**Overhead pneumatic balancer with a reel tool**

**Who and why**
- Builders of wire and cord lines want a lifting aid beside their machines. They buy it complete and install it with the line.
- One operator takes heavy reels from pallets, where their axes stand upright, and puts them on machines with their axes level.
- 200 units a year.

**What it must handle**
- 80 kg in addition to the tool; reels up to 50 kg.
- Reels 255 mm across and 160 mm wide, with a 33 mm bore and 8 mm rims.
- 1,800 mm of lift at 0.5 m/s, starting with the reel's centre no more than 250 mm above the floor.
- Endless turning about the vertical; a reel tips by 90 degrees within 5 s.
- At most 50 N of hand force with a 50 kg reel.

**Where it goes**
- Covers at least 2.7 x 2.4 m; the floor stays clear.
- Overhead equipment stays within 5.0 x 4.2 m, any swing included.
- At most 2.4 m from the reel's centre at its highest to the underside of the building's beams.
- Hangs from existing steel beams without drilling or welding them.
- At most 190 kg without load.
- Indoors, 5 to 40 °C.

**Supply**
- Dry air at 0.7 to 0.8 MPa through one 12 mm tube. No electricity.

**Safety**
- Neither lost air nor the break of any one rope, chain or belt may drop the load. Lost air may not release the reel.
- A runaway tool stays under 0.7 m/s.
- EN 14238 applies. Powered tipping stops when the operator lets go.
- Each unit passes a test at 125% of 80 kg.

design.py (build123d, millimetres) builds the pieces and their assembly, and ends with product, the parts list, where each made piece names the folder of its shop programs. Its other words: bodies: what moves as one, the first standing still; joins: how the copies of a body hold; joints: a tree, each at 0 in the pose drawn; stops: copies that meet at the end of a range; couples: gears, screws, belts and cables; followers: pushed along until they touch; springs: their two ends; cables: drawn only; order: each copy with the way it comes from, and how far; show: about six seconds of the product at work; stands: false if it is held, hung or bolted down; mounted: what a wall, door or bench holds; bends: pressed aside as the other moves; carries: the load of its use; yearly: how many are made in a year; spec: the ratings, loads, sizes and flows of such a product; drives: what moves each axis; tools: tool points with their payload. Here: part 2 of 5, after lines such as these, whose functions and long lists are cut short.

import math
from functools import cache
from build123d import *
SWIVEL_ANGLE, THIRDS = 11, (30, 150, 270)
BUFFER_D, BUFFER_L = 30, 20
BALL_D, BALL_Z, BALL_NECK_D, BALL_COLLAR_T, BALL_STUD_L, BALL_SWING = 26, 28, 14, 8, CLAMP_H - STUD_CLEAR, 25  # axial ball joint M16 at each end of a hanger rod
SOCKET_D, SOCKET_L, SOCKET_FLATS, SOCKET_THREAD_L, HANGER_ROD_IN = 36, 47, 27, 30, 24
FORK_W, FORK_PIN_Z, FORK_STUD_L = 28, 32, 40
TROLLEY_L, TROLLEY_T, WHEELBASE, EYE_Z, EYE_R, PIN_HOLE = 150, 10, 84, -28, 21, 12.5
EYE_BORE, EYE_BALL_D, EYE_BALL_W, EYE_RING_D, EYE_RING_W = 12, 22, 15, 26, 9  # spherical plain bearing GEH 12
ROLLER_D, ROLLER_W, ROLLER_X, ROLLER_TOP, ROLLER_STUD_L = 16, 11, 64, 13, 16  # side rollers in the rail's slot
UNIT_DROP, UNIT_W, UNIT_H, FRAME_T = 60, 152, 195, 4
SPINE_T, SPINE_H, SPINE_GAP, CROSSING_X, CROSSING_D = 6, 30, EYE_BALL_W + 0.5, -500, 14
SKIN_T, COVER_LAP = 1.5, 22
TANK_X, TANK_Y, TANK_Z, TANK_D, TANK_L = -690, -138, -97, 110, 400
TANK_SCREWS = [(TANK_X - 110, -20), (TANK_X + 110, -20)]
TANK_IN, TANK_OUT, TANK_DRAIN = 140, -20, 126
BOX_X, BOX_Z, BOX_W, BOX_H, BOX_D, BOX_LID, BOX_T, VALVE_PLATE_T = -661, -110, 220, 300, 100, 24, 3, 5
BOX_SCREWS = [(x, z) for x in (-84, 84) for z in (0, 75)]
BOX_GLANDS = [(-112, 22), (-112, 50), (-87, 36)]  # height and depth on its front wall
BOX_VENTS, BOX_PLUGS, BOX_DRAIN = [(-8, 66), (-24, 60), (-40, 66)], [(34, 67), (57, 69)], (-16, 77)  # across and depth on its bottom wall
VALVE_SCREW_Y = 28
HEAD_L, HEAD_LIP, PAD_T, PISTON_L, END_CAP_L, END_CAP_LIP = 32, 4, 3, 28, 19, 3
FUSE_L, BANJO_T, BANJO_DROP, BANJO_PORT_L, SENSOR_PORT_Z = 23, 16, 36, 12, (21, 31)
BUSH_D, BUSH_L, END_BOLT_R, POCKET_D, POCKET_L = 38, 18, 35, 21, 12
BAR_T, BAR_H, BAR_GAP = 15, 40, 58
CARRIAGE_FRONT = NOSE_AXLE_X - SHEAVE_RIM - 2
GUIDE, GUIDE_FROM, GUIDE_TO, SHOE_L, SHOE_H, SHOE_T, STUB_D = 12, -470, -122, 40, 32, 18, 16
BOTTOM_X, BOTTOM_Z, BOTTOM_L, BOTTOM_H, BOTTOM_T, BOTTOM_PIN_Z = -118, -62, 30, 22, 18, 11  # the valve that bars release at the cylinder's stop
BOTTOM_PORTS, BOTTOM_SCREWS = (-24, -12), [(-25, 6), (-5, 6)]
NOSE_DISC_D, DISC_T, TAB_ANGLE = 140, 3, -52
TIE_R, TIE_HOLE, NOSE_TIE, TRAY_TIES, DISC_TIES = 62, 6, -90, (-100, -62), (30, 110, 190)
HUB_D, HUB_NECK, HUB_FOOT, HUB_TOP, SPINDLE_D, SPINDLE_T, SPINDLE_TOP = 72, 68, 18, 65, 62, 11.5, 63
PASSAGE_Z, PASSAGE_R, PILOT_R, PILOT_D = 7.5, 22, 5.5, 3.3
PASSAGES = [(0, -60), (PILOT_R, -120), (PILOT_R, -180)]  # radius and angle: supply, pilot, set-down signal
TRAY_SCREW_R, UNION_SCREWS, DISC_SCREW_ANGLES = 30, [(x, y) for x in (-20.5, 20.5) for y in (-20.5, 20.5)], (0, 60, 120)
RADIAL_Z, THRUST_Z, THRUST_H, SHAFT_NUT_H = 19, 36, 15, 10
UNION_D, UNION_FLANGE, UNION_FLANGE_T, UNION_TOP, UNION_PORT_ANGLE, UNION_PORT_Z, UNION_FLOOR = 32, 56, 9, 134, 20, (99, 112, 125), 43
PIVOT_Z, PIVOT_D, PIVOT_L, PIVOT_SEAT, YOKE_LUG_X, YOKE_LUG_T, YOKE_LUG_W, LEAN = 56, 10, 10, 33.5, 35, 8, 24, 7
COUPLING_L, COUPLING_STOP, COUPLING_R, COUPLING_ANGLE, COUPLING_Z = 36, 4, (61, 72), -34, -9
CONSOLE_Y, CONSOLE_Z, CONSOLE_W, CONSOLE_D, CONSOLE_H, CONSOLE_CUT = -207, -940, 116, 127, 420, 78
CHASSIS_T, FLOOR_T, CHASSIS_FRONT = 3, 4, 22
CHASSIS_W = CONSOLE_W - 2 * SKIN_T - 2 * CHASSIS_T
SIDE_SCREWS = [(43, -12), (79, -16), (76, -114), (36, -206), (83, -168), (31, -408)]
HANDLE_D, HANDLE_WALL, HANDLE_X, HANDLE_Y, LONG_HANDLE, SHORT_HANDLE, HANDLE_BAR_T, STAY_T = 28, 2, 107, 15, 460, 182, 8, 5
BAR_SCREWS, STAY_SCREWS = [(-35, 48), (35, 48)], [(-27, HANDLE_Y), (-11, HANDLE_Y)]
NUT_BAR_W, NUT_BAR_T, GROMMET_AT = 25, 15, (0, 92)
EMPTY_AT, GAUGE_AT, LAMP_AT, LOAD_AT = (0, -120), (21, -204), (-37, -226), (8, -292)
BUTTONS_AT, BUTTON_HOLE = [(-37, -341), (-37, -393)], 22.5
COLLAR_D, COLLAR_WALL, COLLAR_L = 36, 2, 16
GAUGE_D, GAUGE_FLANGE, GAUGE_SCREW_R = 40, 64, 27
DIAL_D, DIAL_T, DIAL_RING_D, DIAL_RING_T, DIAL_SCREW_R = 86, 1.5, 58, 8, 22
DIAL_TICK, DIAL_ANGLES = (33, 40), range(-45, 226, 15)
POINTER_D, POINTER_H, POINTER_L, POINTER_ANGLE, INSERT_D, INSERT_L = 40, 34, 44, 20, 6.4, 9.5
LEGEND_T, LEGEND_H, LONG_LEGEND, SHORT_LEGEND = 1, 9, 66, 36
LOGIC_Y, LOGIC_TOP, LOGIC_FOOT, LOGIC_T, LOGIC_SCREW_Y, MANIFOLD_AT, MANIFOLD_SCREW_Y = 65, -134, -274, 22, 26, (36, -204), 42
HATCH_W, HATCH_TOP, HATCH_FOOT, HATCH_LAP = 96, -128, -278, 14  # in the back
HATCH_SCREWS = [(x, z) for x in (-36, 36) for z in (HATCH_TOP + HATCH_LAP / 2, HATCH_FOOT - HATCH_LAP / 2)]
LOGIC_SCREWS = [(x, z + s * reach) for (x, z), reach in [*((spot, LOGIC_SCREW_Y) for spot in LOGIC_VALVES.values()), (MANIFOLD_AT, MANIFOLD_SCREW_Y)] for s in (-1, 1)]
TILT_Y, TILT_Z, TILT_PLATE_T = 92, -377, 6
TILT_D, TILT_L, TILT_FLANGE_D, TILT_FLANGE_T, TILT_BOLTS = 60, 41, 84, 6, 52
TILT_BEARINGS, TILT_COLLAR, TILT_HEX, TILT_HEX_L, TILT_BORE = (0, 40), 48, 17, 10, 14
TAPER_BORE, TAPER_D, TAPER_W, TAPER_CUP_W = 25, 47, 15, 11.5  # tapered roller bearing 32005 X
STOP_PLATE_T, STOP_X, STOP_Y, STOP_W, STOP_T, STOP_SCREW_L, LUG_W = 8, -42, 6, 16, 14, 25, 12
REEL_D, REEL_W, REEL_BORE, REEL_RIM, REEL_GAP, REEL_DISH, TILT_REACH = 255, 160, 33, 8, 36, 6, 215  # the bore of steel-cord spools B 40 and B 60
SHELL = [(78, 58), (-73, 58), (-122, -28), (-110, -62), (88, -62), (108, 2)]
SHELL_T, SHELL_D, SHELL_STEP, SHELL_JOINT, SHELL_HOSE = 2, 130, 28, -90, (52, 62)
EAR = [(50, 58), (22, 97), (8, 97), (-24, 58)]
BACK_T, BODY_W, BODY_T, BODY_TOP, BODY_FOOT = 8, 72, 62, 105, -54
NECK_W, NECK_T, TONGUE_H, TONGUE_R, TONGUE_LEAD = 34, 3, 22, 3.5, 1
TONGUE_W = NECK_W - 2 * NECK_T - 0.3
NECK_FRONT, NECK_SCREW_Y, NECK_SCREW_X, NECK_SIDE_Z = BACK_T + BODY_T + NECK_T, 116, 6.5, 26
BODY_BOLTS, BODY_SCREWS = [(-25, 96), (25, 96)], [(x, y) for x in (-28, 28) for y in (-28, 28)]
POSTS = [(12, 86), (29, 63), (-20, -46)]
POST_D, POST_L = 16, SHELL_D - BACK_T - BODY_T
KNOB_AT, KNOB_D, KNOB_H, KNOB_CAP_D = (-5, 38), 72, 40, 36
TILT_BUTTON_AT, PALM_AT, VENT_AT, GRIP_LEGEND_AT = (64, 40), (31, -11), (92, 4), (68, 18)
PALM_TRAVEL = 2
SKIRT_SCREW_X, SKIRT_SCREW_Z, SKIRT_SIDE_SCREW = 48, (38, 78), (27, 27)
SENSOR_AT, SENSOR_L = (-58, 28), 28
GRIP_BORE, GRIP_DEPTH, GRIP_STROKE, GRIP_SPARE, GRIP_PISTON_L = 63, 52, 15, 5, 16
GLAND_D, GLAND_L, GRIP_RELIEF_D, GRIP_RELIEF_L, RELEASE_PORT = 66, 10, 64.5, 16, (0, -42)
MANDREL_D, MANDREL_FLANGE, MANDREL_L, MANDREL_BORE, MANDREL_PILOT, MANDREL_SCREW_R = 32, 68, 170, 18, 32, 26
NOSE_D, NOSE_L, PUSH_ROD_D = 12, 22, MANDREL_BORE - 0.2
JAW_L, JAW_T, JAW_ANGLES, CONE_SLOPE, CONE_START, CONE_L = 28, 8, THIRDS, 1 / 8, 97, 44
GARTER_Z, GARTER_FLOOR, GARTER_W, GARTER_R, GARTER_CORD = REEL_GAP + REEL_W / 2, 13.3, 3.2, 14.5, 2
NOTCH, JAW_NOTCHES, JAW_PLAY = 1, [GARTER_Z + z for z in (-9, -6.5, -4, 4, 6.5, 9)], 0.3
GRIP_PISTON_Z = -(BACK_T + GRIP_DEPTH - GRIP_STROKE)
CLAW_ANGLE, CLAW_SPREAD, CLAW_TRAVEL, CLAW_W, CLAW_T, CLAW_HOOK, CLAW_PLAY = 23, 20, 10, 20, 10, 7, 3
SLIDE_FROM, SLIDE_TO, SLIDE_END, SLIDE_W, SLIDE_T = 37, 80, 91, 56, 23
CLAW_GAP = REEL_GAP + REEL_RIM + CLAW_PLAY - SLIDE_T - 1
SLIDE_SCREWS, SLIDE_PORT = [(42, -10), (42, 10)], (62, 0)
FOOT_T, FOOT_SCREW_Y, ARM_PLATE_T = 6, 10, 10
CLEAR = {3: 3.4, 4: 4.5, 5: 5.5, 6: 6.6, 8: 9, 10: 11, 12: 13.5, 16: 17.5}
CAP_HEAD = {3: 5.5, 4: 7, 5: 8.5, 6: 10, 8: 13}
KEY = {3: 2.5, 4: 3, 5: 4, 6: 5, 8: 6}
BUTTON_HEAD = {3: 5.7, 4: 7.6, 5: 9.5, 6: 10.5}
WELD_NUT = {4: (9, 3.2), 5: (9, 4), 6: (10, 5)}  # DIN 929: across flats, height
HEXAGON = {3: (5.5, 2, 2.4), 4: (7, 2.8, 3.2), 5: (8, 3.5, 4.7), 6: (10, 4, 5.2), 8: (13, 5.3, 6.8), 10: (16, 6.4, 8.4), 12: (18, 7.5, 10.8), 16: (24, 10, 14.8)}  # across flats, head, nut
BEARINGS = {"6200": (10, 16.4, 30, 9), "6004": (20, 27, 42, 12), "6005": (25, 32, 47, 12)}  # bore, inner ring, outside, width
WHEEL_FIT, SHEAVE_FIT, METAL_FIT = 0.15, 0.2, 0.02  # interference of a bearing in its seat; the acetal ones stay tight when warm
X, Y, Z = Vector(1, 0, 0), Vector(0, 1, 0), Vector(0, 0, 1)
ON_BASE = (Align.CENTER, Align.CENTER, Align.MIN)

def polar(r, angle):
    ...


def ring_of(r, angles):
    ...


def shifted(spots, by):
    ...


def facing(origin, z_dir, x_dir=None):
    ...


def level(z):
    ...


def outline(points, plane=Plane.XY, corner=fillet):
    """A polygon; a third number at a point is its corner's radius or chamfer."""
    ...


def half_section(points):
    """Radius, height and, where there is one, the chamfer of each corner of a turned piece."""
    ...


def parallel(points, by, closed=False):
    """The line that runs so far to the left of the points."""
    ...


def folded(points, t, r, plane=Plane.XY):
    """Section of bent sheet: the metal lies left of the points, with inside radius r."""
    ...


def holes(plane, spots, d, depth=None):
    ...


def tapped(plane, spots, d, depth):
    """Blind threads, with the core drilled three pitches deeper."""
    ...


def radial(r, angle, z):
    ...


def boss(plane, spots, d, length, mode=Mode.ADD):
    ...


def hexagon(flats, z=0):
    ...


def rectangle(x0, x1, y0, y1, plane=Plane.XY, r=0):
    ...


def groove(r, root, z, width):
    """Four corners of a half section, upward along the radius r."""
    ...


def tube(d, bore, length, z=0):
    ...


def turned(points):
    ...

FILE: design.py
def make_chassis_back():
    foot = CONSOLE_CUT - CONSOLE_H + CHASSIS_T
    with BuildPart() as piece:
        extrude(folded([(CONSOLE_D, foot), (CONSOLE_D, 0), (SKIN_T + 0.3, 0)], CHASSIS_T, CHASSIS_T, Plane.YZ), CHASSIS_W / 2, both=True)
        holes(Plane.XY, BAR_SCREWS, CLEAR[6], 2 * CHASSIS_T)
        holes(Plane.XY, [GROMMET_AT], 20, 2 * CHASSIS_T)
        extrude(rectangle(-HATCH_W / 2, HATCH_W / 2, HATCH_FOOT, HATCH_TOP, Plane.XZ, r=5), CONSOLE_D, dir=Y, mode=Mode.SUBTRACT)
        holes(Plane.XZ, HATCH_SCREWS, CLEAR[4])
    return piece.part


def make_logic_plate():
    """Its valves face the hatch, through which every tube is plugged in, and unplugged before the cover comes off."""
    with BuildPart() as piece:
        extrude(rectangle(-CHASSIS_W / 2, CHASSIS_W / 2, LOGIC_FOOT, LOGIC_TOP), CHASSIS_T)
        holes(Plane.XY, LOGIC_SCREWS, 3)
    return piece.part


def make_hatch():
    with BuildPart() as piece:
        extrude(rectangle(-CHASSIS_W / 2, CHASSIS_W / 2, HATCH_FOOT - HATCH_LAP, HATCH_TOP + HATCH_LAP, r=5), SKIN_T)
        holes(Plane.XY, HATCH_SCREWS, CLEAR[4])
    return piece.part


def make_chassis_side():
    with BuildPart() as piece:
        with BuildSketch():
            add(outline([(CHASSIS_FRONT, 0), (CONSOLE_D, 0, 6), (CONSOLE_D, CONSOLE_CUT - CONSOLE_H), (CONSOLE_D - CONSOLE_CUT, -CONSOLE_H), (CHASSIS_FRONT, -CONSOLE_H)]))
            for top, bottom in ((-35, -98), (-225, -320)):
                add(rectangle(CHASSIS_FRONT + 20, CONSOLE_D - 28, bottom, top, r=15), mode=Mode.SUBTRACT)
        extrude(amount=CHASSIS_T / 2, both=True)
        holes(Plane.XY, SIDE_SCREWS, CLEAR[5])
    return piece.part


def make_nut_bar():
    """Takes the handles' screws, and leads their load into the chassis sides."""
    y = BAR_SCREWS[0][1]
    with BuildPart() as piece:
        extrude(rectangle(-CHASSIS_W / 2, CHASSIS_W / 2, y - NUT_BAR_W / 2, y + NUT_BAR_W / 2, level(-CHASSIS_T)), -NUT_BAR_T)
        holes(Plane.XY, BAR_SCREWS, 6)
        for side in (-1, 1):
            tapped(Plane.YZ.offset(side * CHASSIS_W / 2), SIDE_SCREWS[:1], 5, 8)
    return piece.part


def make_chassis_floor():
    with BuildPart() as piece:
        extrude(rectangle(-CHASSIS_W / 2, CHASSIS_W / 2, SKIN_T + 0.3, CONSOLE_D - CONSOLE_CUT - FLOOR_T), FLOOR_T)
        holes(Plane.XY, STAY_SCREWS, CLEAR[6])
    return piece.part


TILT_BOLT_SPOTS = [(x * TILT_BOLTS / 2, y * TILT_BOLTS / 2) for x in (-1, 1) for y in (-1, 1)]


def make_tilt_plate():
    upper = (CONSOLE_D - TILT_Y) * math.sqrt(2)
    with BuildPart() as piece:
        extrude(rectangle(-CHASSIS_W / 2, CHASSIS_W / 2, -upper, CONSOLE_CUT * math.sqrt(2) - upper), -TILT_PLATE_T)
        holes(Plane.XY, [(0, 0)], TILT_D + 0.8)
        holes(Plane.XY, TILT_BOLT_SPOTS, 6)
    return piece.part


def make_stop_block():
    with BuildPart() as piece:
        Box(STOP_W, STOP_T, TILT_COLLAR + STOP_PLATE_T + 4, align=ON_BASE)
        holes(Plane.XZ, [(0, TILT_COLLAR + STOP_PLATE_T / 2)], 6)
    return piece.part


def make_console_cover():
    side = CONSOLE_W / 2
    with BuildPart() as piece:
        extrude(folded([(-side, CONSOLE_D), (-side, 0), (side, 0), (side, CONSOLE_D)], SKIN_T, SKIN_T), CONSOLE_H, dir=-Z)
        extrude(outline([(CONSOLE_D - CONSOLE_CUT, -CONSOLE_H), (CONSOLE_D, -CONSOLE_H), (CONSOLE_D, CONSOLE_CUT - CONSOLE_H)], Plane.YZ), CONSOLE_W, both=True, mode=Mode.SUBTRACT)
        holes(Plane.YZ, SIDE_SCREWS, CLEAR[5])
        for spots, d in (([EMPTY_AT], 32.5), ([GAUGE_AT], GAUGE_D + 0.5), ([LOAD_AT], 26), (BUTTONS_AT + [LAMP_AT], BUTTON_HOLE),
                         (shifted(ring_of(GAUGE_SCREW_R, (90, 210, 330)), GAUGE_AT), CLEAR[3]), (shifted(ring_of(DIAL_SCREW_R, (5, 125, 245)), LOAD_AT), CLEAR[4])):
            holes(Plane.XZ, spots, d, 2 * SKIN_T)
    return piece.part


def make_button_collar():
    return tube(COLLAR_D, COLLAR_D - 2 * COLLAR_WALL, COLLAR_L)


def make_dial_plate():
    """The scale on which the load's weight is set."""
    with BuildPart() as piece:
        add(tube(DIAL_D, 26, DIAL_T))
        holes(Plane.XY, ring_of(DIAL_SCREW_R, (5, 125, 245)), CLEAR[4])
        with BuildSketch(level(DIAL_T)):
            with PolarLocations(sum(DIAL_TICK) / 2, len(DIAL_ANGLES), DIAL_ANGLES[0], DIAL_ANGLES[-1] - DIAL_ANGLES[0], endpoint=True):
                Rectangle(DIAL_TICK[1] - DIAL_TICK[0], 0.3)
        extrude(amount=-0.3, mode=Mode.SUBTRACT)
    return piece.part


def make_dial_ring():
    with BuildPart() as piece:
        revolve(half_section([(12.5, 0, 0.5), (DIAL_RING_D / 2, 0), (DIAL_RING_D / 2, DIAL_RING_T, 1), (12.5, DIAL_RING_T, 0.5)]), Axis.Z)
        holes(Plane.XY, ring_of(DIAL_SCREW_R, (5, 125, 245)), CLEAR[4])
    return piece.part


SET_SCREW_SEAT = radial(POINTER_D / 2, -90, 21)


def make_pointer_knob():
    """A set screw in a brass insert holds it on the flat of the regulator's spindle."""
    with BuildPart() as piece:
        revolve(half_section([(0, 0), (14, 0), (14, 9), (POINTER_D / 2, 15), (POINTER_D / 2, POINTER_H, 2), (0, POINTER_H)]), Axis.Z)
        extrude(outline([(5, -11), (POINTER_L, -1), (POINTER_L, 1), (5, 11)]), 4)
        boss(Plane.XY, [(0, 0)], 10.2, 26, Mode.SUBTRACT)
        holes(SET_SCREW_SEAT, [(0, 0)], CLEAR[5], POINTER_D / 2 - 3)
        holes(SET_SCREW_SEAT, [(0, 0)], INSERT_D, INSERT_L + 1)
    return piece.part


def legend_plate(length):
    with BuildPart() as piece:
        with BuildSketch():
            RectangleRounded(length, LEGEND_H, 1)
        extrude(amount=LEGEND_T)
    return piece.part


def make_long_legend_plate():
    return legend_plate(LONG_LEGEND)


def make_short_legend_plate():
    return legend_plate(SHORT_LEGEND)


def make_handle_bar():
    (inner, y), r = BAR_SCREWS[1], HANDLE_D / 2 + 2
    arm = math.degrees(math.atan2(HANDLE_Y - y, HANDLE_X - inner - 10))
    with BuildPart() as piece:
        with BuildSketch():
            with Locations((0, y)):
                SlotCenterToCenter(2 * inner + 20, 2 * r)
            for side in (-1, 1):
                with Locations((side * (HANDLE_X + inner + 10) / 2, (HANDLE_Y + y) / 2)):
                    SlotCenterToCenter(math.hypot(HANDLE_X - inner - 10, HANDLE_Y - y), 2 * r, rotation=side * arm)
        extrude(amount=HANDLE_BAR_T)
        holes(Plane.XY, BAR_SCREWS, CLEAR[6])
    return piece.part


def make_long_handle():
    return tube(HANDLE_D, HANDLE_D - 2 * HANDLE_WALL, LONG_HANDLE, -LONG_HANDLE)


def make_short_handle():
    return tube(HANDLE_D, HANDLE_D - 2 * HANDLE_WALL, SHORT_HANDLE, -SHORT_HANDLE)


def make_handle_stay():
    r = HANDLE_D / 2 + 1
    line = [(2, -CONSOLE_H), (-44, -CONSOLE_H), (-68, -LONG_HANDLE), (-HANDLE_X - r - 1, -LONG_HANDLE)]
    with BuildPart() as piece:
        extrude(folded(line, STAY_T, STAY_T, Plane.XZ), r, both=True)
        fillet(piece.edges().filter_by(Axis.Z).group_by(Axis.X)[0], r - 1)
        holes(Plane.XY, [(x, 0) for x, _ in STAY_SCREWS], CLEAR[6], 2 * LONG_HANDLE)
        holes(level(-LONG_HANDLE), [(-HANDLE_X, 0)], 6, 2 * STAY_T)  # vents the welded tube
    return piece.part


# ================================================================ Tilt
TILT_REAR = -TILT_PLATE_T - TILT_FLANGE_T


def make_tilt_barrel():
    """Seats for two tapered roller bearings, back to back and packed with grease. The shaft nut takes up their play."""
    (inner, outer), d = TILT_BEARINGS, TAPER_D - METAL_FIT
    with BuildPart() as piece:
        revolve(half_section([(d / 2, TILT_REAR, 0.8), (TILT_FLANGE_D / 2, TILT_REAR, 0.5), (TILT_FLANGE_D / 2, -TILT_PLATE_T), (TILT_D / 2, -TILT_PLATE_T), (TILT_D / 2, TILT_L, 1),
                              (d / 2, TILT_L, 0.8), (d / 2, outer - TAPER_W), (d / 2 - 3, outer - TAPER_W), (d / 2 - 3, inner + TAPER_W), (d / 2, inner + TAPER_W)]), Axis.Z)
        holes(Plane.XY, TILT_BOLT_SPOTS, CLEAR[6])
    return piece.part


def make_tilt_shaft():
    """Hollow for the gripper's tubes; M25 x 1.5 for the shaft nut, a hexagon for the actuator."""
    rear, shoulder, end = TILT_REAR + 1, TILT_BEARINGS[1], TILT_COLLAR + STOP_PLATE_T
    with BuildPart() as piece:
        revolve(half_section([(TILT_HEX / 2, rear), (12.5, rear, 1.2), *groove(12.5, 11.3, 0, 3), (12.5, shoulder), (15.5, shoulder), (15.5, TILT_L + 1), (TILT_D / 2, TILT_L + 1, 0.5),
                              (TILT_D / 2, TILT_COLLAR, 1), (12, TILT_COLLAR), (12, end, 1), (TILT_BORE / 2, end, 1), (TILT_BORE / 2, rear + 15), (TILT_HEX / 2, rear + 15)]), Axis.Z)
        extrude(hexagon(TILT_HEX, rear), TILT_HEX_L, mode=Mode.SUBTRACT)
    return piece.part


def make_stop_plate():
    """Its lug meets the screw that sets the reel level; the other stop is the actuator's own."""
    reach = 6 - STOP_X
    with BuildPart() as piece:
        with BuildSketch():
            Circle(TILT_D / 2)
            add(outline([(0, 0), (-reach, 0, 2), (-reach, -LUG_W, 5), (0, -LUG_W - 8)]))
            Circle(12.15, mode=Mode.SUBTRACT)
        extrude(amount=STOP_PLATE_T)
    return piece.part


def neck_top(z):
    """The stop plate's slanted face, in the gripper's frame."""
    return 2 * TILT_REACH - REEL_GAP - REEL_W / 2 - (TILT_COLLAR + STOP_PLATE_T) * math.sqrt(2) - z


def make_neck_front():
    half = NECK_W / 2 - NECK_T
    with BuildPart() as piece:
        extrude(rectangle(-half, half, BODY_TOP, neck_top(NECK_FRONT)), NECK_T)
        holes(Plane.XY, [(s * NECK_SCREW_X, NECK_SCREW_Y) for s in (-1, 1)], CLEAR[6])
    return piece.part


def make_neck_cheek():
    rear, peak = BACK_T + 2, NECK_FRONT - 31
    with BuildPart() as piece:
        extrude(outline([(rear, BODY_TOP), (NECK_FRONT, BODY_TOP), (NECK_FRONT, neck_top(NECK_FRONT)), (peak, neck_top(peak)), (peak - 2, neck_top(peak) - 26, 20), (rear, BODY_TOP + 25, 6)]),
                NECK_T / 2, both=True)
        holes(Plane.XY, [(NECK_SIDE_Z, NECK_SCREW_Y)], CLEAR[8])
    return piece.part


# ================================================================ Gripper
BODY_FACE = BACK_T + BODY_T
CLAW_TURNS = (CLAW_ANGLE, CLAW_ANGLE + 180)
RELEASE_PLUG = facing((0, BODY_FOOT, BACK_T + (GLAND_L + GRIP_RELIEF_L) / 2), -Y, X)
SKIRT_WAY = (Vector(SHELL[5]) - Vector(SHELL[4])).normalized()
SKIRT_SEATS = [facing((SKIRT_SCREW_X, SHELL[4][1], z), -Y, X) for z in SKIRT_SCREW_Z] + [facing(Vector(*SHELL[4], SKIRT_SIDE_SCREW[1]) + SKIRT_WAY * SKIRT_SIDE_SCREW[0], SKIRT_WAY.cross(Z), Z)]


def make_gripper_body():
    """Its bore is the mandrel's double-acting cylinder, and its tongue fills the neck. The release air enters a wider step, which the piston's seal clears."""
    front, half, relief = level(BODY_FACE), TONGUE_W / 2, GRIP_RELIEF_D / 2
    bore = [(GLAND_D / 2 + 1, 0), (GLAND_D / 2, 1), (GLAND_D / 2, GLAND_L), (relief, GLAND_L), (relief, GRIP_RELIEF_L), (GRIP_BORE / 2, GRIP_RELIEF_L + relief - GRIP_BORE / 2), (GRIP_BORE / 2, GRIP_DEPTH)]
    with BuildPart() as piece:
        extrude(rectangle(-BODY_W / 2, BODY_W / 2, BODY_FOOT, BODY_TOP, level(BACK_T)), BODY_T)
        extrude(rectangle(-half, half, BACK_T, BODY_FACE, facing((0, BODY_TOP, 0), -Y, X), r=TONGUE_R), TONGUE_H, dir=Y)
        chamfer(piece.edges().group_by(Axis.Y)[-1], TONGUE_LEAD)
        revolve(half_section(shifted([(0, 0), *bore, (0, GRIP_DEPTH)], (0, BACK_T))), Axis.Z, mode=Mode.SUBTRACT)
        holes(Plane.XY, [(0, 0)], 5)  # clamp port M5
        holes(front, [RELEASE_PORT], 5, 7)
        holes(front, [RELEASE_PORT], 4.2, BODY_FACE - RELEASE_PLUG.origin.Z + 1)
        holes(RELEASE_PLUG, [(0, 0)], 4, 6.2)
        holes(RELEASE_PLUG, [(0, 0)], 3.3, -BODY_FOOT - relief + 1)
        holes(Plane.XY, BODY_SCREWS, CLEAR[6])
        holes(Plane.XY, BODY_BOLTS, CLEAR[8])
        tapped(front, POSTS, 5, 10)
        tapped(front, [KNOB_AT], 8, 18)
        tapped(front, [(s * NECK_SCREW_X, NECK_SCREW_Y) for s in (-1, 1)], 6, 15)
        holes(facing((0, 0, 0), -X, Z), [(NECK_SIDE_Z, NECK_SCREW_Y)], 8)
    return piece.part


def make_back_plate():
    inset = [(*p, 4) for p in parallel(SHELL, SHELL_T + 1, closed=True)]
    edge, half = inset[0][1], BODY_W / 2
    with BuildPart() as piece:
        extrude(outline([inset[0], (half, edge), (half, BODY_TOP, 3), (-half, BODY_TOP, 3), (-half, edge), *inset[1:]]), BACK_T)
        holes(Plane.XY, [(0, 0)], MANDREL_PILOT)
        holes(Plane.XY, [SENSOR_AT], 12)  # M12 x 1.5
        holes(Plane.XY, BODY_SCREWS, 6)
        holes(Plane.XY, BODY_BOLTS, 8)
        for turn in CLAW_TURNS:
            holes(Plane.XY.rotated((0, 0, turn)), SLIDE_SCREWS, 5)
            holes(Plane.XY.rotated((0, 0, turn)), [SLIDE_PORT], 10)
        with Locations(level(BACK_T)), Locations(*ring_of(MANDREL_SCREW_R, (0, 90, 180, 270))):
            CounterSinkHole(CLEAR[8] / 2, 9, counter_sink_angle=90)
    return piece.part


def make_mandrel():
    """Its smooth nose finds the spool's bore from 10 mm aside. Without a reel the cone runs on to the bore's floor."""
    r, bore, flange, pilot, floor = MANDREL_D / 2, MANDREL_BORE / 2, MANDREL_FLANGE / 2, MANDREL_PILOT / 2 - 0.1, CONE_START + CONE_L + GRIP_SPARE
    with BuildPart() as piece:
        revolve(half_section([(bore, -4, 0.5), (pilot, -4, 0.5), (pilot, 0), (flange, 0, 0.5), (flange, REEL_GAP, 1), (r, REEL_GAP), *groove(r, GARTER_FLOOR - 2, GARTER_Z, GARTER_W),
                              (r, MANDREL_L - NOSE_L), (NOSE_D / 2, MANDREL_L), (0, MANDREL_L), (0, floor), (bore, floor)]), Axis.Z)
        for angle in JAW_ANGLES:
            with BuildSketch(radial(0, angle, GARTER_Z)):
                SlotOverall(JAW_L + JAW_PLAY, JAW_T + JAW_PLAY)
            extrude(amount=MANDREL_D, mode=Mode.SUBTRACT)
        tapped(Plane.XY, ring_of(MANDREL_SCREW_R, (0, 90, 180, 270)), 8, 14)
    return piece.part


def cone_radius(z):
    return PUSH_ROD_D / 2 - (z - CONE_START) * CONE_SLOPE


def make_mandrel_cone():
    """1 in 8 locks itself, so the grip stays without air. The cone runs dry, and air draws it back."""
    rear, tip, rod = GRIP_PISTON_Z + GRIP_PISTON_L - 6, CONE_START + CONE_L, PUSH_ROD_D / 2
    with BuildPart() as piece:
        revolve(half_section([(0, rear), (rod, rear, 1), (rod, CONE_START), (cone_radius(tip), tip), (0, tip)]), Axis.Z)
        tapped(level(rear), [(0, 0)], 6, 12)
    return piece.part


JAW_TOP = math.sqrt((REEL_BORE / 2) ** 2 - (JAW_T / 2) ** 2)


def make_mandrel_jaw():
    """Rides on the cone; the edges of its teeth bite the reel's bore."""
    rear, front = GARTER_Z - JAW_L / 2, GARTER_Z + JAW_L / 2
    teeth = [p for z in JAW_NOTCHES for p in ((JAW_TOP, z - NOTCH), (JAW_TOP - NOTCH, z), (JAW_TOP, z + NOTCH))]
    seat = [(r, z, 0.5) if r == GARTER_FLOOR else (r, z) for r, z in groove(JAW_TOP, GARTER_FLOOR, GARTER_Z, GARTER_W)]
    with BuildPart() as piece:
        extrude(outline([(cone_radius(rear), rear), (JAW_TOP, rear), *teeth[:9], *seat, *teeth[9:], (JAW_TOP, front), (cone_radius(front), front)], Plane.XZ),
                JAW_T, both=True)
        with BuildSketch(radial(0, 0, GARTER_Z)):
            SlotOverall(JAW_L, JAW_T)
        extrude(amount=MANDREL_D, mode=Mode.INTERSECT)
    return piece.part


def make_grip_gland():
    """Shuts the cylinder round the cone's rod; the back plate keeps it in."""
    r, bore, length = GLAND_D / 2 - 0.1, PUSH_ROD_D / 2 + 0.1, GLAND_L - 0.2
    return turned([(bore, 0, 0.5), (r, 0, 0.5), *groove(r, GLAND_D / 2 - 2, GLAND_L / 2, 3.4), (r, length, 0.5), (bore, length, 0.5), *groove(bore, PUSH_ROD_D / 2 + 2.15, GLAND_L / 2, 3.4)[::-1]])


def make_grip_piston():
    """An O-ring under the rod's end seals the screw's hole."""
    r, sink = GRIP_BORE / 2 - 0.1, 3.5
    return turned([(CLEAR[6] / 2 + sink, 0), (r, 0, 1), *groove(r, GRIP_BORE / 2 - 2.1, 6, 3.4), (r, GRIP_PISTON_L, 1), (PUSH_ROD_D / 2 + 0.05, GRIP_PISTON_L, 0.5),
                   (PUSH_ROD_D / 2 + 0.05, GRIP_PISTON_L - 6), (5, GRIP_PISTON_L - 6), (5, GRIP_PISTON_L - 7.2), (CLEAR[6] / 2, GRIP_PISTON_L - 7.2), (CLEAR[6] / 2, sink)])


def make_claw_foot():
    with BuildPart() as piece:
        extrude(rectangle(-SLIDE_W / 2, SLIDE_W / 2, -SLIDE_T - 1, -1), FOOT_T)
        holes(Plane.XY, [(s * FOOT_SCREW_Y, -SLIDE_T / 2) for s in (-1, 1)], CLEAR[5])
    return piece.part


def horn(angle):
    """The two corners of a claw's seat, on the reel's rim."""
    return [tuple(Vector(REEL_D / 2, s * CLAW_W / 2).rotate(Axis.Z, angle))[:2] for s in (-1, 1)]


def claw_arm(angles):
    root, half = SLIDE_END - 6, SLIDE_W / 2 + 4
    tips = [p for angle in angles for p in horn(angle)]
    if len(angles) > 1:
        tips[2:2] = [(SLIDE_END + 14, -14, 20), (SLIDE_END + 14, 14, 20)]
    with BuildPart() as piece:
        extrude(outline([(root, -half, 3), (root + 16, -half - 8 * (len(angles) - 1), 3), *tips, (root + 16, half + 8 * (len(angles) - 1), 3), (root, half, 3)]), -ARM_PLATE_T)
        for angle in angles:
            tapped(radial(REEL_D / 2, angle, -ARM_PLATE_T / 2), [(0, 0)], 5, 12)
    return piece.part


def make_claw_fork():
    return claw_arm((-CLAW_SPREAD, CLAW_SPREAD))


def make_claw_finger():
    return claw_arm((0,))


def make_claw():
    """Its groove fits the arm, and takes the reel's rim with play. The hook is square, so that no load can cam it open."""
    with BuildPart() as piece:
        extrude(outline([(-CLAW_HOOK, 6), (CLAW_T, 6), (CLAW_T, -CLAW_GAP - 7), (-CLAW_HOOK, -CLAW_GAP - 7), (-CLAW_HOOK, -CLAW_GAP), (0, -CLAW_GAP), (0, 0), (-CLAW_HOOK, 0)], Plane.XZ),
                CLAW_W / 2, both=True)
        holes(Plane.YZ.offset(CLAW_T), [(0, -ARM_PLATE_T / 2)], CLEAR[5], CLAW_T + 1)
    return piece.part


def make_shell_front():
    corners = [(*p, 2 * SHELL_T) for p in SHELL]
    with BuildPart() as piece:
        extrude(outline([corners[0], *[(*p, 6) for p in EAR], *corners[1:]]), SHELL_T)
        holes(Plane.XY, POSTS, CLEAR[5])
        holes(Plane.XY, [KNOB_AT], CLEAR[8])
        holes(Plane.XY, [TILT_BUTTON_AT, PALM_AT], BUTTON_HOLE)
        holes(Plane.XY, [VENT_AT], 7)
    return piece.part


def make_right_skirt():
    top, foot = SHELL[0][1], SHELL[3][1]
    with BuildPart() as piece:
        extrude(folded([(SHELL_JOINT, foot), SHELL[4], SHELL[5], SHELL[0], (BODY_W / 2 + 1, top)], SHELL_T, SHELL_T), SHELL_D, dir=Z)
        low, high = Vector(SHELL[4]), Vector(SHELL[5])
        extrude(rectangle(0, SHELL_D, -SHELL_D, SHELL_D, facing((low + high) / 2, Z, high - low)), SHELL_STEP, mode=Mode.SUBTRACT)  # clears the claws' slide
        holes(Plane.XZ.offset(-top), [SHELL_HOSE], 20, 2 * SHELL_T)
        extrude(rectangle(SHELL_HOSE[0] - 7.5, SHELL_HOSE[0] + 7.5, 0, SHELL_HOSE[1], Plane.XZ.offset(-top)), 2 * SHELL_T, mode=Mode.SUBTRACT)  # the sheath leaves by it when the cover comes off
        for seat in SKIRT_SEATS:
            holes(seat, [(0, 0)], CLEAR[4], 2 * SHELL_T)
    return piece.part


def make_left_skirt():
    with BuildPart() as piece:
        extrude(folded([(-BODY_W / 2 - 1, SHELL[0][1]), *SHELL[1:4], (SHELL_JOINT, SHELL[3][1])], SHELL_T, SHELL_T), SHELL_D, dir=Z)
    return piece.part


def make_knob_post():
    return tube(POST_D, CLEAR[8], POST_L)


def make_tilt_knob():
    """The hand steadies the gripper by it, with the two tilt valves under the thumb."""
    r = KNOB_D / 2
    return turned([(CLEAR[8] / 2, 0), (15, 0, 0.5), (15, 12), (r, KNOB_H - 14), (r, KNOB_H - 7), (r - 3, KNOB_H - 3), (KNOB_CAP_D / 2 + 3, KNOB_H), (KNOB_CAP_D / 2, KNOB_H), (KNOB_CAP_D / 2, KNOB_H - 6),
                   (8, KNOB_H - 6), (8, KNOB_H - 18), (CLEAR[8] / 2, KNOB_H - 18)])


# ================================================================ Standard parts
def hex_head(flats, z, height):
    with BuildPart() as piece:
        extrude(hexagon(flats, z), height)
        revolve(half_section([(0, z), (flats * 0.6, z, flats * 0.1), (flats * 0.6, z + height, flats * 0.1), (0, z + height)]), Axis.Z, mode=Mode.INTERSECT)
    return piece.part

def screw(kind, d, length):
    shank = [(0, -length), (d / 2, -length, d / 10)]
    with BuildPart() as piece:
        if kind == "ISO4017":
            revolve(half_section(shank + [(d / 2, 0), (0, 0)]), Axis.Z)
            add(hex_head(HEXAGON[d][0], 0, HEXAGON[d][1]))
        elif kind == "ISO4762":
            revolve(half_section(shank + [(d / 2, 0), (CAP_HEAD[d] / 2, 0), (CAP_HEAD[d] / 2, d, d / 10), (0, d)]), Axis.Z)
            extrude(hexagon(KEY[d], d), -0.55 * d, mode=Mode.SUBTRACT)
        elif kind == "ISO7380":
            r, h = BUTTON_HEAD[d] / 2, 0.55 * d
            revolve(half_section(shank + [(d / 2, 0), (r, 0), (r, 0.15 * h), (0.9 * r, 0.4 * h), (0.42 * r, h), (0, h)]), Axis.Z)
            extrude(hexagon(KEY[d] * 0.75, h), -0.6 * h, mode=Mode.SUBTRACT)
        elif kind == "ISO10642":
            revolve(half_section(shank + [(d / 2, -0.62 * d), (1.12 * d, 0), (0, 0)]), Axis.Z)
            extrude(hexagon(KEY[d] - 1), -0.4 * d, mode=Mode.SUBTRACT)
        else:
            revolve(half_section(shank + [(d / 2, 0), (0, 0)]), Axis.Z)
            if kind == "ISO4026":
                extrude(hexagon(d / 2), -d / 2, mode=Mode.SUBTRACT)
    return piece.part


def nut(kind, d):
    flats, _, height = HEXAGON.get(d, (1.5 * d, 0, 0))
    height = d / 2 if kind == "ISO4035" else height
    with BuildPart() as piece:
        add(hex_head(flats, 0, height))
        if kind == "ISO7040":
            revolve(half_section([(0, height), (0.47 * flats, height), (0.4 * flats, height + 0.3 * d), (0, height + 0.3 * d)]), Axis.Z)
        holes(Plane.XY, [(0, 0)], d)
    return piece.part


@cache
def standard(name):
    """A screw, nut, stud, clip or O-ring by its designation."""
    kind, size = name.split()
    d, *rest = [float(v) for v in size.lstrip("M").split("x")]
    if kind in ("ISO4032", "ISO4035", "ISO7040"):
        return nut(kind, d)
    if kind == "STUD":
        return turned([(0, 0), (d / 2, 0), (d / 2, rest[0], 0.5), (0, rest[0])])
    if kind not in ("ORING", "DIN6799"):
        return screw(kind, d, rest[0])
    with BuildPart() as piece:
        if kind == "ORING":
            Torus((d + rest[0]) / 2, rest[0] / 2)
        else:
            add(tube(2 * d, d, 1))
            extrude(outline([(0, 0.41 * d), (0.5 * d, 0.41 * d), (d, 0.55 * d), (d, -0.55 * d), (0.5 * d, -0.41 * d), (0, -0.41 * d)]), 1, mode=Mode.SUBTRACT)
    return piece.part


def weld_nut(d):
    with BuildPart() as piece:
        extrude(hexagon(WELD_NUT[d][0]), WELD_NUT[d][1])
        holes(Plane.XY, [(0, 0)], d)
    return piece.part


def inner_ring(number):
    bore, d, _, width = BEARINGS[number]
    return turned([(bore / 2, 0, 0.3), (d / 2, 0), (d / 2, width), (bore / 2, width, 0.3)])


def outer_ring(number):
    _, inner, d, width = BEARINGS[number]
    return turned([(inner / 2 + 0.1, 0), (d / 2, 0, 0.3), (d / 2, width, 0.3), (inner / 2 + 0.1, width)])


def make_taper_cone():
    """With its rollers and cage; the wide face is at z 0."""
    return turned([(TAPER_BORE / 2, 0, 0.5), (19, 0), (21.6, TAPER_W - TAPER_CUP_W), (18.5, TAPER_W), (TAPER_BORE / 2, TAPER_W, 0.3)])


def make_taper_cup():
    return turned([(21.68, TAPER_W - TAPER_CUP_W), (TAPER_D / 2, TAPER_W - TAPER_CUP_W, 0.3), (TAPER_D / 2, TAPER_W, 0.5), (18.58, TAPER_W)])


def make_thrust_race():
    """Housing washer and ball cage of a thrust bearing 51205."""
    return turned([(13.5, 0), (23.5, 0, 0.3), (23.5, 4.5), (22, 4.5), (22, THRUST_H - 4.5), (13.5, THRUST_H - 4.5)])


def make_thrust_washer():
    return tube(46.6, 25, 4.5, THRUST_H - 4.5)


def slotted_nut(d, outside, height):
    with BuildPart() as piece:
        revolve(half_section([(d / 2, 0), (outside / 2, 0, (outside - d) / 4.2), (outside / 2, height, 0.5), (d / 2, height)]), Axis.Z)
        with PolarLocations(outside / 2, 4):
            Box((outside - d) / 4, 4, height, align=ON_BASE, mode=Mode.SUBTRACT)
    return piece.part


# ================================================================ Bought units
def make_rail_buffer():
    return turned([(0, -10), (4, -10, 0.5), (4, 0), (BUFFER_D / 2, 0), (BUFFER_D / 2, BUFFER_L, 2), (0, BUFFER_L)])


def make_piston_stop():
    return turned([(4, 0), (10, 0), (10, POCKET_L + PAD_T, 1), (0, POCKET_L + PAD_T), (0, 10), (4, 10)])


def make_fork_joint():
    with BuildPart() as piece:
        extrude(outline([(-FORK_W / 2, 0, 2), (FORK_W / 2, 0, 2), (FORK_W / 2, FORK_PIN_Z + 14, 12), (-FORK_W / 2, FORK_PIN_Z + 14, 12)], Plane.YZ), FORK_W / 2, both=True)
        extrude(rectangle(-SPINE_GAP / 2, SPINE_GAP / 2, -FORK_W, FORK_W, level(8)), 2 * FORK_PIN_Z, mode=Mode.SUBTRACT)
        holes(Plane.YZ, [(0, FORK_PIN_Z)], PIN_HOLE)
        boss(level(-FORK_STUD_L), [(0, 0)], 16, FORK_STUD_L)
    return piece.part


def make_ball_stud():
    """Its collar seats at z 0."""
    with BuildPart() as piece:
        revolve(half_section([(0, -BALL_STUD_L), (8, -BALL_STUD_L, 1), (8, 0), (BALL_NECK_D / 2, 0), (BALL_NECK_D / 2, BALL_Z), (0, BALL_Z)]), Axis.Z)
        add(hex_head(HEXAGON[16][0], 0, BALL_COLLAR_T))
        with Locations((0, 0, BALL_Z)):
            Sphere(BALL_D / 2)
    return piece.part


def make_ball_socket():
    """Closed round the ball, whose middle is at z 0; its mouth leaves the neck room to swing."""
    mouth, shoulder = -BALL_D / 2 * math.cos(math.asin(BALL_NECK_D / BALL_D) + math.radians(BALL_SWING)), SOCKET_L - SOCKET_THREAD_L
    with BuildPart() as piece:
        revolve(half_section([(0, mouth), (SOCKET_D / 2, mouth, 3), (SOCKET_D / 2, shoulder, 2), (0, shoulder)]), Axis.Z)
        extrude(hexagon(SOCKET_FLATS, shoulder), SOCKET_THREAD_L)
        Sphere(BALL_D / 2 + 0.03, mode=Mode.SUBTRACT)
        holes(level(SOCKET_L), [(0, 0)], 16, SOCKET_THREAD_L)
    return piece.part


def make_eye_ball():
    with BuildPart() as piece:
        Sphere(EYE_BALL_D / 2)
        Box(EYE_RING_D, EYE_RING_D, EYE_BALL_W, mode=Mode.INTERSECT)
        holes(Plane.XY, [(0, 0)], EYE_BORE)
    return piece.part


def make_eye_ring():
    with BuildPart() as piece:
        revolve(half_section([(0, -EYE_RING_W / 2), (EYE_RING_D / 2, -EYE_RING_W / 2, 0.3), (EYE_RING_D / 2, EYE_RING_W / 2, 0.3), (0, EYE_RING_W / 2)]), Axis.Z)
        Sphere(EYE_BALL_D / 2 + 0.03, mode=Mode.SUBTRACT)
    return piece.part


def make_roller_stud():
    end = ROLLER_W + 1.2
    with BuildPart() as piece:
        revolve(half_section([(0, -ROLLER_STUD_L), (3, -ROLLER_STUD_L, 0.6), (3, 0), (6, 0), (6, 1.5), (4, 1.5), (4, end - 1.5), (6, end - 1.5), (6, end), (0, end)]), Axis.Z)
        extrude(hexagon(4, end), -3, mode=Mode.SUBTRACT)
    return piece.part


def make_side_roller():
    top = ROLLER_W + 0.6
    return turned([(6.1, 0.6), (ROLLER_D / 2, 0.6, 0.3), (ROLLER_D / 2, top, 0.3), (6.1, top), (6.1, top - 1), (4.04, top - 1), (4.04, 1.6), (6.1, 1.6)])


def make_rope_terminal():
    return turned([(0, -42), (4, -42, 0.6), (4, 0), (3.75, 0), (3.75, 36, 0.8), (0, 36)])


def make_rope_stop():
    return turned([(2, 0), (4.5, 0, 0.5), (4.5, 20, 1), (2, 20)])


def elbow(tube_d, thread, thread_l, body, height, reach):
    """A push-in elbow for one size of tube; its outlet points along x."""
    with BuildPart() as piece:
        boss(level(-thread_l), [(0, 0)], thread, thread_l)
        extrude(hexagon(body * 0.9), body * 0.35)
        revolve(half_section([(0, 0), (body * 0.42, 0), (body * 0.42, height + body / 2 + 0.5, body / 5), (0, height + body / 2 + 0.5)]), Axis.Z)
        boss(Plane.YZ, [(0, height)], body * 0.8, reach)
        boss(Plane.YZ.offset(reach - body / 2), [(0, height)], body, body / 2)
        boss(level(-thread_l), [(0, 0)], thread * 0.6, thread_l + height + body / 3, Mode.SUBTRACT)
        boss(Plane.YZ, [(0, height)], tube_d - 2, reach, Mode.SUBTRACT)
        holes(Plane.YZ.offset(reach), [(0, height)], tube_d + 0.2, body * 0.7)
    return piece.part


LARGE_ELBOW, SMALL_ELBOW, BULKHEAD = (12, 9, 16, 24, 22), (5, 4, 10, 11, 15), (20, 20, 24, 22, 26)


def make_flow_fuse():
    """Its neck passes the cross bar, so that a socket spanner reaches the hexagon."""
    with BuildPart() as piece:
        revolve(half_section([(0, -9), (6, -9, 0.8), (6, 0), (8, 0), (8, FUSE_L), (0, FUSE_L)]), Axis.Z)
        extrude(hexagon(17, BAR_T + 1), FUSE_L - BAR_T - 1)
        holes(Plane.XY, [(0, 0)], 7.5)
        holes(level(FUSE_L), [(0, 0)], 12, 12)
    return piece.part


BANJO_PILOTS = facing((14, -BANJO_DROP + 8, BANJO_T / 2), X, Y)


def make_blocking_valve():
    """A banjo on the flow fuse. The screw in its foot bleeds the cylinder, to let a locked load down."""
    with BuildPart() as piece:
        extrude(outline([(-14, 12, 11), (-14, -BANJO_DROP - 10, 3), (14, -BANJO_DROP - 10, 3), (14, 12, 11)]), BANJO_T)
        boss(level(BANJO_T), [(0, -BANJO_DROP)], 16, BANJO_PORT_L)
        boss(BANJO_PILOTS, PANEL_PORTS, 8, 6)
        extrude(facing((0, -BANJO_DROP - 10, BANJO_T / 2), -Y, X) * hexagon(8), 6)
        holes(Plane.XY, [(0, 0)], 12.1)
    return piece.part


def make_banjo_bolt():
    with BuildPart() as piece:
        revolve(half_section([(0, -BANJO_T - 9), (6, -BANJO_T - 9, 0.8), (6, 0), (0, 0)]), Axis.Z)
        add(hex_head(17, 0, 5))
        boss(level(-BANJO_T - 9), [(0, 0)], 7.5, BANJO_T + 6, Mode.SUBTRACT)
        holes(Plane.YZ, [(0, -BANJO_T / 2)], 6)
    return piece.part


def make_load_sensor():
    """Its ports stand on a swivel ring."""
    with BuildPart() as piece:
        revolve(half_section([(0, -9), (6, -9, 0.8), (6, 0), (8, 0), (8, BAR_T + 1), (10, BAR_T + 1), (10, 36), (0, 36)]), Axis.Z)
        add(hex_head(17, 36, 6))
        boss(Plane.YZ, [(0, z) for z in SENSOR_PORT_Z], 8, 16)
    return piece.part


def make_bottom_valve():
    """Its plunger is drawn pressed in, as the guide shoe holds it at the cylinder's stop."""
    with BuildPart() as piece:
        extrude(rectangle(-BOTTOM_L, 0, -BOTTOM_H / 2, BOTTOM_H / 2, r=2), BOTTOM_T)
        boss(Plane.YZ, [(0, BOTTOM_PIN_Z)], 5, BOTTOM_X - CARRIAGE_FRONT - SHOE_L / 2)
        boss(facing((0, -BOTTOM_H / 2, BOTTOM_PIN_Z), -Y, X), [(x, 0) for x in BOTTOM_PORTS], 8, 6)
        holes(level(8), BOTTOM_SCREWS, 4, 8)
    return piece.part


def make_tube_coupling():
    half = [(1.25, COUPLING_STOP), (2.1, COUPLING_STOP), (2.1, COUPLING_L / 2), (4, COUPLING_L / 2), (4, COUPLING_L / 2 - 3), (5, COUPLING_L / 2 - 3), (5, 5), (4, 4)]
    return turned(half + [(r, -z) for r, z in half[::-1]])


def make_silencer():
    with BuildPart() as piece:
        revolve(half_section([(0, -8), (4, -8), (4, 0), (5, 0), (5, 9, 1.5), (0, 9)]), Axis.Z)
        extrude(hexagon(12), 4)
        boss(level(-8), [(0, 0)], 5, 15.5, Mode.SUBTRACT)
        holes(Plane.YZ, [(0, 5.8)], 2.5)
    return piece.part


def make_drain_valve():
    with BuildPart() as piece:
        revolve(half_section([(0, -9), (6, -9), (6, 0), (7, 0), (7, 11, 3), (0, 11)]), Axis.Z)
        extrude(hexagon(16), 5)
    return piece.part


def make_inlet_valve():
    """Shut-off valve with a swivel elbow at each end."""
    with BuildPart() as piece:
        extrude(rectangle(-18, 18, -16, 16, r=4), 26)
        for side, rise in ((1, 47), (-1, 34)):
            up = facing((0, 0, 13), side * Y, X)
            extrude(up * hexagon(21, 16), 10)
            boss(up, [(0, 0)], 15, rise + 9)
            boss(facing((0, side * rise, 13), side * X), [(0, 0)], 14, 30)
            boss(facing((side * 16, side * rise, 13), side * X), [(0, 0)], 18, 14)
        holes(Plane.XY, [(-13, 0), (13, 0)], CLEAR[4])
    return piece.part


def make_air_tank():
    r, half, wall, foot = TANK_D / 2, TANK_L / 2, 2.5, -UNIT_W / 2 - SKIN_T - TANK_Y
    with BuildPart() as piece:
        for inset, mode in ((0, Mode.ADD), (wall, Mode.SUBTRACT)):
            revolve(outline([(inset - half, 0), (half - inset, 0), (half - inset - 9, r - inset, 26 - inset), (inset + 9 - half, r - inset, 26 - inset)]), Axis.X, mode=mode)
        for x in (52 - half, half - 52):
            with Locations(Plane.YZ.offset(x)):
                Torus(r - 0.5, 1.7)  # weld seam
        for x, z in TANK_SCREWS:
            extrude(rectangle(x - TANK_X - 15, x - TANK_X + 15, -25, z - TANK_Z + 14, Plane.XZ.offset(-foot), r=4), foot - r + 1)
            holes(Plane.XZ.offset(-foot), [(x - TANK_X, z - TANK_Z)], CLEAR[6], 10)
        for x, way in ((TANK_IN, Z), (TANK_OUT, Z), (TANK_DRAIN, -Z)):
            boss(facing(X * x + way * (r - 7), way), [(0, 0)], 20, 10)
            holes(facing(X * x + way * r, way), [(0, 0)], 12, 8)
    return piece.part


BOX_CORNERS = [(x * (BOX_W / 2 - 13), y * (BOX_H / 2 - 13)) for x in (-1, 1) for y in (-1, 1)]
BOX_FRONT, BOX_FLOOR = facing((-BOX_W / 2, 0, 0), -X, -Y), facing((0, -BOX_H / 2, 0), -Y, X)


def make_valve_box():
    with BuildPart() as piece:
        extrude(rectangle(-BOX_W / 2, BOX_W / 2, -BOX_H / 2, BOX_H / 2, r=16), BOX_D)
        fillet(piece.edges().group_by(Axis.Z)[0], 4)
        extrude(rectangle(BOX_T - BOX_W / 2, BOX_W / 2 - BOX_T, BOX_T - BOX_H / 2, BOX_H / 2 - BOX_T, level(BOX_T), r=13), BOX_D, mode=Mode.SUBTRACT)
        boss(level(BOX_T), BOX_CORNERS, 21, BOX_D - BOX_T)
        holes(level(BOX_D), BOX_CORNERS, 5, 16)
        holes(Plane.XY, BOX_SCREWS, CLEAR[6])
        holes(BOX_FRONT, [(-y, z) for y, z in BOX_GLANDS], 20, 2 * BOX_T)
        for spots, d in ((BOX_VENTS, 8.4), (BOX_PLUGS, CLEAR[5]), ([BOX_DRAIN], 7)):
            holes(BOX_FLOOR, spots, d, 2 * BOX_T)
    return piece.part


def make_valve_box_lid():
    with BuildPart() as piece:
        extrude(rectangle(-2 - BOX_W / 2, BOX_W / 2 + 2, -2 - BOX_H / 2, BOX_H / 2 + 2, r=18), BOX_LID)
        fillet(piece.edges().group_by(Axis.Z)[-1], 7)
        extrude(rectangle(BOX_T - BOX_W / 2, BOX_W / 2 - BOX_T, BOX_T - BOX_H / 2, BOX_H / 2 - BOX_T, r=13), BOX_LID - BOX_T, mode=Mode.SUBTRACT)
        boss(Plane.XY, BOX_CORNERS, 21, BOX_LID - BOX_T)
        holes(Plane.XY, BOX_CORNERS, CLEAR[5])
        holes(level(BOX_LID), BOX_CORNERS, 11, BOX_LID - 15)
    return piece.part


def grommet(panel, hole=20):
    r = hole / 2
    return turned([(r - 2.5, -panel - 1.5), (r + 0.8, -panel - 1.5, 0.7), (r + 0.8, -panel), (r, -panel), (r, 0), (r + 2.5, 0), (r + 2.5, 2.5, 1), (r - 2.5, 2.5)])


BOX_VALVE_T, BOX_PORTS = 36, [(-17, 0), (17, 0), (0, -13), (0, 13)]


def box_valve(d, length):
    """A block with push-in ports, and a bowl below it or a diaphragm housing above."""
    with BuildPart() as piece:
        extrude(rectangle(-27, 27, -34, 34, r=4), BOX_VALVE_T)
        revolve(facing((0, 0, d / 2 + 1), Y if length > 0 else -Y).location * half_section([(0, 33), (d / 2, 33), (d / 2, 34 + abs(length), 5), (0, 34 + abs(length))]), Axis((0, 0, d / 2 + 1), Y))
        boss(level(BOX_VALVE_T), BOX_PORTS, 13, 8)
        holes(Plane.XY, [(0, -VALVE_SCREW_Y), (0, VALVE_SCREW_Y)], CLEAR[4])
    return piece.part


LOGIC_PORTS = [(x, y) for y in (13, 0, -13) for x in (-5.5, 5.5)]
MANIFOLD_PORTS = [(0, y) for y in range(30, -31, -10)]


def make_logic_valve():
    with BuildPart() as piece:
        extrude(rectangle(-11, 11, -LOGIC_SCREW_Y - 6, LOGIC_SCREW_Y + 6, r=2), LOGIC_T)
        boss(level(LOGIC_T), LOGIC_PORTS, 8, 6)
        holes(Plane.XY, [(0, -LOGIC_SCREW_Y), (0, LOGIC_SCREW_Y)], CLEAR[3])
    return piece.part


def make_manifold():
    with BuildPart() as piece:
        extrude(rectangle(-10, 10, -MANIFOLD_SCREW_Y - 6, MANIFOLD_SCREW_Y + 6, r=2), LOGIC_T)
        boss(level(LOGIC_T), MANIFOLD_PORTS, 8, 6)
        boss(facing((0, MANIFOLD_SCREW_Y + 6, 14), Y), [(0, 0)], 10, 6)
        holes(Plane.XY, [(0, -MANIFOLD_SCREW_Y), (0, MANIFOLD_SCREW_Y)], CLEAR[3])
    return piece.part


def make_empty_regulator():
    with BuildPart() as piece:
        revolve(half_section([(0, -42), (22, -42, 2), (22, -SKIN_T), (16, -SKIN_T), (16, 9), (13, 9), (13, 12), (15.7, 12), (15.7, 42, 2), (0, 42)]), Axis.Z)
        with Locations((0, 0, 14)), PolarLocations(17, 12):
            Cylinder(2, 24, align=ON_BASE, mode=Mode.SUBTRACT)
        boss(level(-48), [(-10, 0), (10, 0)], 8, 6)
    return piece.part


POINTER_Z = DIAL_T + DIAL_RING_T + 3


def make_load_regulator():
    with BuildPart() as piece:
        revolve(half_section([(0, -34), (27, -34, 2), (27, -SKIN_T), (12, -SKIN_T), (12, POINTER_Z - 1), (5, POINTER_Z - 1), (5, POINTER_Z + 26, 0.5), (0, POINTER_Z + 26)]), Axis.Z)
        extrude(rectangle(-6, 6, -6, -4, level(POINTER_Z + 12).rotated((0, 0, POINTER_ANGLE))), 15, mode=Mode.SUBTRACT)
        holes(level(-SKIN_T), ring_of(DIAL_SCREW_R, (5, 125, 245)), 4, 11)
        boss(level(-40), [(-12, 10), (0, 14), (12, 10)], 8, 6)
    return piece.part


def make_knob_insert():
    return tube(INSERT_D + 0.06, 5, INSERT_L)


def make_gauge():
    r = GAUGE_D / 2
    with BuildPart() as piece:
        revolve(half_section([(0, -30), (4, -30), (4, -24), (r, -24, 1), (r, 0), (GAUGE_FLANGE / 2, 0), (GAUGE_FLANGE / 2, 3, 1), (r + 2.5, 3), (r + 2.5, 6, 1), (r, 6), (r, 3), (0, 3)]), Axis.Z)
        holes(Plane.XY, ring_of(GAUGE_SCREW_R, (90, 210, 330)), CLEAR[3])
        boss(level(3), [(0, 0)], 5, 2.4)
        extrude(outline([(-14, 0), (7, -1.3), (7, 1.3)], level(4.4)), 0.8)  # needle
    return piece.part


def make_gauge_dial():
    with BuildPart() as piece:
        add(tube(GAUGE_D, 5, 1, 3))
        with Locations((0, 0, 4)), PolarLocations(16, 11, -45, 270, endpoint=True):
            Box(4, 0.6, 0.6, mode=Mode.SUBTRACT)
    return piece.part


PANEL_PORTS, PALM_PORTS, PANEL_DEPTH = [(-5, 0), (5, 0)], ring_of(5, THIRDS), 29


def panel_device(bezel, height, ports=PANEL_PORTS):
    """A 22 mm valve or indicator, with push-in ports behind."""
    with BuildPart() as piece:
        revolve(half_section([(0, 6 - PANEL_DEPTH), (11, 6 - PANEL_DEPTH, 0.6), (11, 0), (bezel / 2, 0), (bezel / 2, height, 1), (10, height), (10, height - 4), (0, height - 4)]), Axis.Z)
        boss(level(-PANEL_DEPTH), ports, 8, 6)
    return piece.part


def make_button_cap():
    return turned([(0, 9), (10, 9), (10, 15, 1), (0, 15)])


def make_indicator_lens():
    with BuildPart() as piece:
        revolve(outline([(0, 4), (10, 4), (10, 16, 8), (0, 16)], Plane.XZ), Axis.Z)
    return piece.part


def make_palm_knob():
    with BuildPart() as piece:
        revolve(outline([(0, 1 + PALM_TRAVEL), (9.97, 1 + PALM_TRAVEL), (9.97, 7), (22, 7, 1), (22, 15, 4), (4, 17), (4, 14), (0, 14)], Plane.XZ), Axis.Z)
    return piece.part


def make_palm_rivet():
    return turned([(0, 14), (4, 14), (4, 18, 1), (0, 18)])


def make_tube_plug():
    return turned([(0, -12), (HANDLE_D / 2 - HANDLE_WALL + 0.25, -12, 1), (HANDLE_D / 2 - HANDLE_WALL + 0.25, 0), (HANDLE_D / 2, 0), (HANDLE_D / 2, 4, 1.5), (0, 4)])


def make_knob_cap():
    """Prised out to reach the knob's screw."""
    return turned([(0, 0), (KNOB_CAP_D / 2 + 0.25, 0, 0.8), (KNOB_CAP_D / 2 + 0.25, 7, 1), (0, 7)])


def make_garter_ring():
    with BuildPart() as piece:
        Torus(GARTER_R, GARTER_CORD / 2)
    return piece.part


def disc_tie(r, d):
    """Through a hole of the disc that lies under z 0, and round the hose that runs along its rim."""
    with BuildPart() as piece:
        for grown, mode in ((1.2, Mode.ADD), (0, Mode.SUBTRACT)):
            inner, outer, low, high, bend = TIE_R + 0.6 - grown, r + d / 2 + 0.2 + grown, -DISC_T - grown, d + 0.2 + grown, d / 2 - 0.5 + grown
            extrude(outline([(inner, low, 1 + grown), (outer, low, 3 + grown), (outer, high, bend), (inner, high, bend)], Plane.XZ), 2.4, both=True, mode=mode)
        extrude(rectangle(TIE_R - 5, TIE_R, -3, 3, level(1.5), r=1), 5)
    return piece.part


def hose_tie(first, second):
    """Round two hoses or tubes of these diameters; the second lies toward x."""
    with BuildPart() as piece:
        for grown, mode in ((1.2, Mode.ADD), (0, Mode.SUBTRACT)):
            large, small, apart = first / 2 + grown, second / 2 + 0.5 + grown, first / 2 + second / 2 + 0.5
            angle = math.degrees(math.acos((large - small) / apart))
            with BuildSketch():
                Circle(large)
                with Locations((apart, 0)):
                    Circle(small)
                add(outline([polar(large, -angle), *shifted([polar(small, -angle), polar(small, angle)], (apart, 0)), polar(large, angle)]))
            extrude(amount=4.8, mode=mode)
        extrude(rectangle(apart + small + 0.6, apart + small + 5, -3, 3, level(-1), r=1), 6.8)
    return piece.part


UNION_PORTS = [radial(UNION_D / 2, UNION_PORT_ANGLE, z) for z in UNION_PORT_Z]


def make_rotary_union():
    flange = HUB_TOP + UNION_FLANGE_T
    with BuildPart() as piece:
        extrude(rectangle(-UNION_FLANGE / 2, UNION_FLANGE / 2, -UNION_FLANGE / 2, UNION_FLANGE / 2, level(HUB_TOP), r=7), UNION_FLANGE_T)
        revolve(half_section([(0, flange), (UNION_D / 2, flange), (UNION_D / 2, UNION_TOP, 1), (0, UNION_TOP)]), Axis.Z)
        add(tube(47.4, 41, 2, HUB_TOP - 2))
        boss(level(HUB_TOP), [(0, 0)], 16.05, UNION_TOP - HUB_TOP - 3, Mode.SUBTRACT)
        holes(level(flange), UNION_SCREWS, CLEAR[5])
        holes(level(flange), UNION_SCREWS, 9.5, 5)
        for port in UNION_PORTS:
            holes(port, [(0, 0)], 5, 6)
    return piece.part


def make_union_rotor():
    """Its three nozzles carry their own seals, and key it to the spindle."""
    with BuildPart() as piece:
        revolve(half_section([(0, UNION_FLOOR - 8), (2.48, UNION_FLOOR - 8, 0.5), (2.48, UNION_FLOOR), (7.98, UNION_FLOOR, 0.5), (7.98, SPINDLE_TOP), (11, SPINDLE_TOP), (11, HUB_TOP - 0.2),
                              (7.98, HUB_TOP - 0.2), (7.98, UNION_TOP - 4), (0, UNION_TOP - 4)]), Axis.Z)
        boss(level(UNION_FLOOR - 6), [polar(*passage) for passage in PASSAGES[1:]], PILOT_D - 0.04, 6)
    return piece.part


def make_pivot_screw():
    with BuildPart() as piece:
        revolve(half_section([(0, -13), (4, -13, 0.8), (4, 0), (PIVOT_D / 2 - 0.025, 0), (PIVOT_D / 2 - 0.025, PIVOT_L), (8, PIVOT_L), (8, PIVOT_L + 7, 0.8), (0, PIVOT_L + 7)]), Axis.Z)
        extrude(hexagon(5, PIVOT_L + 7), -4, mode=Mode.SUBTRACT)
    return piece.part


def make_cover_post():
    with BuildPart() as piece:
        extrude(hexagon(8), POST_L)
        boss(level(-8), [(0, 0)], 5, 8)
        holes(level(POST_L), [(0, 0)], 5, 10)
    return piece.part
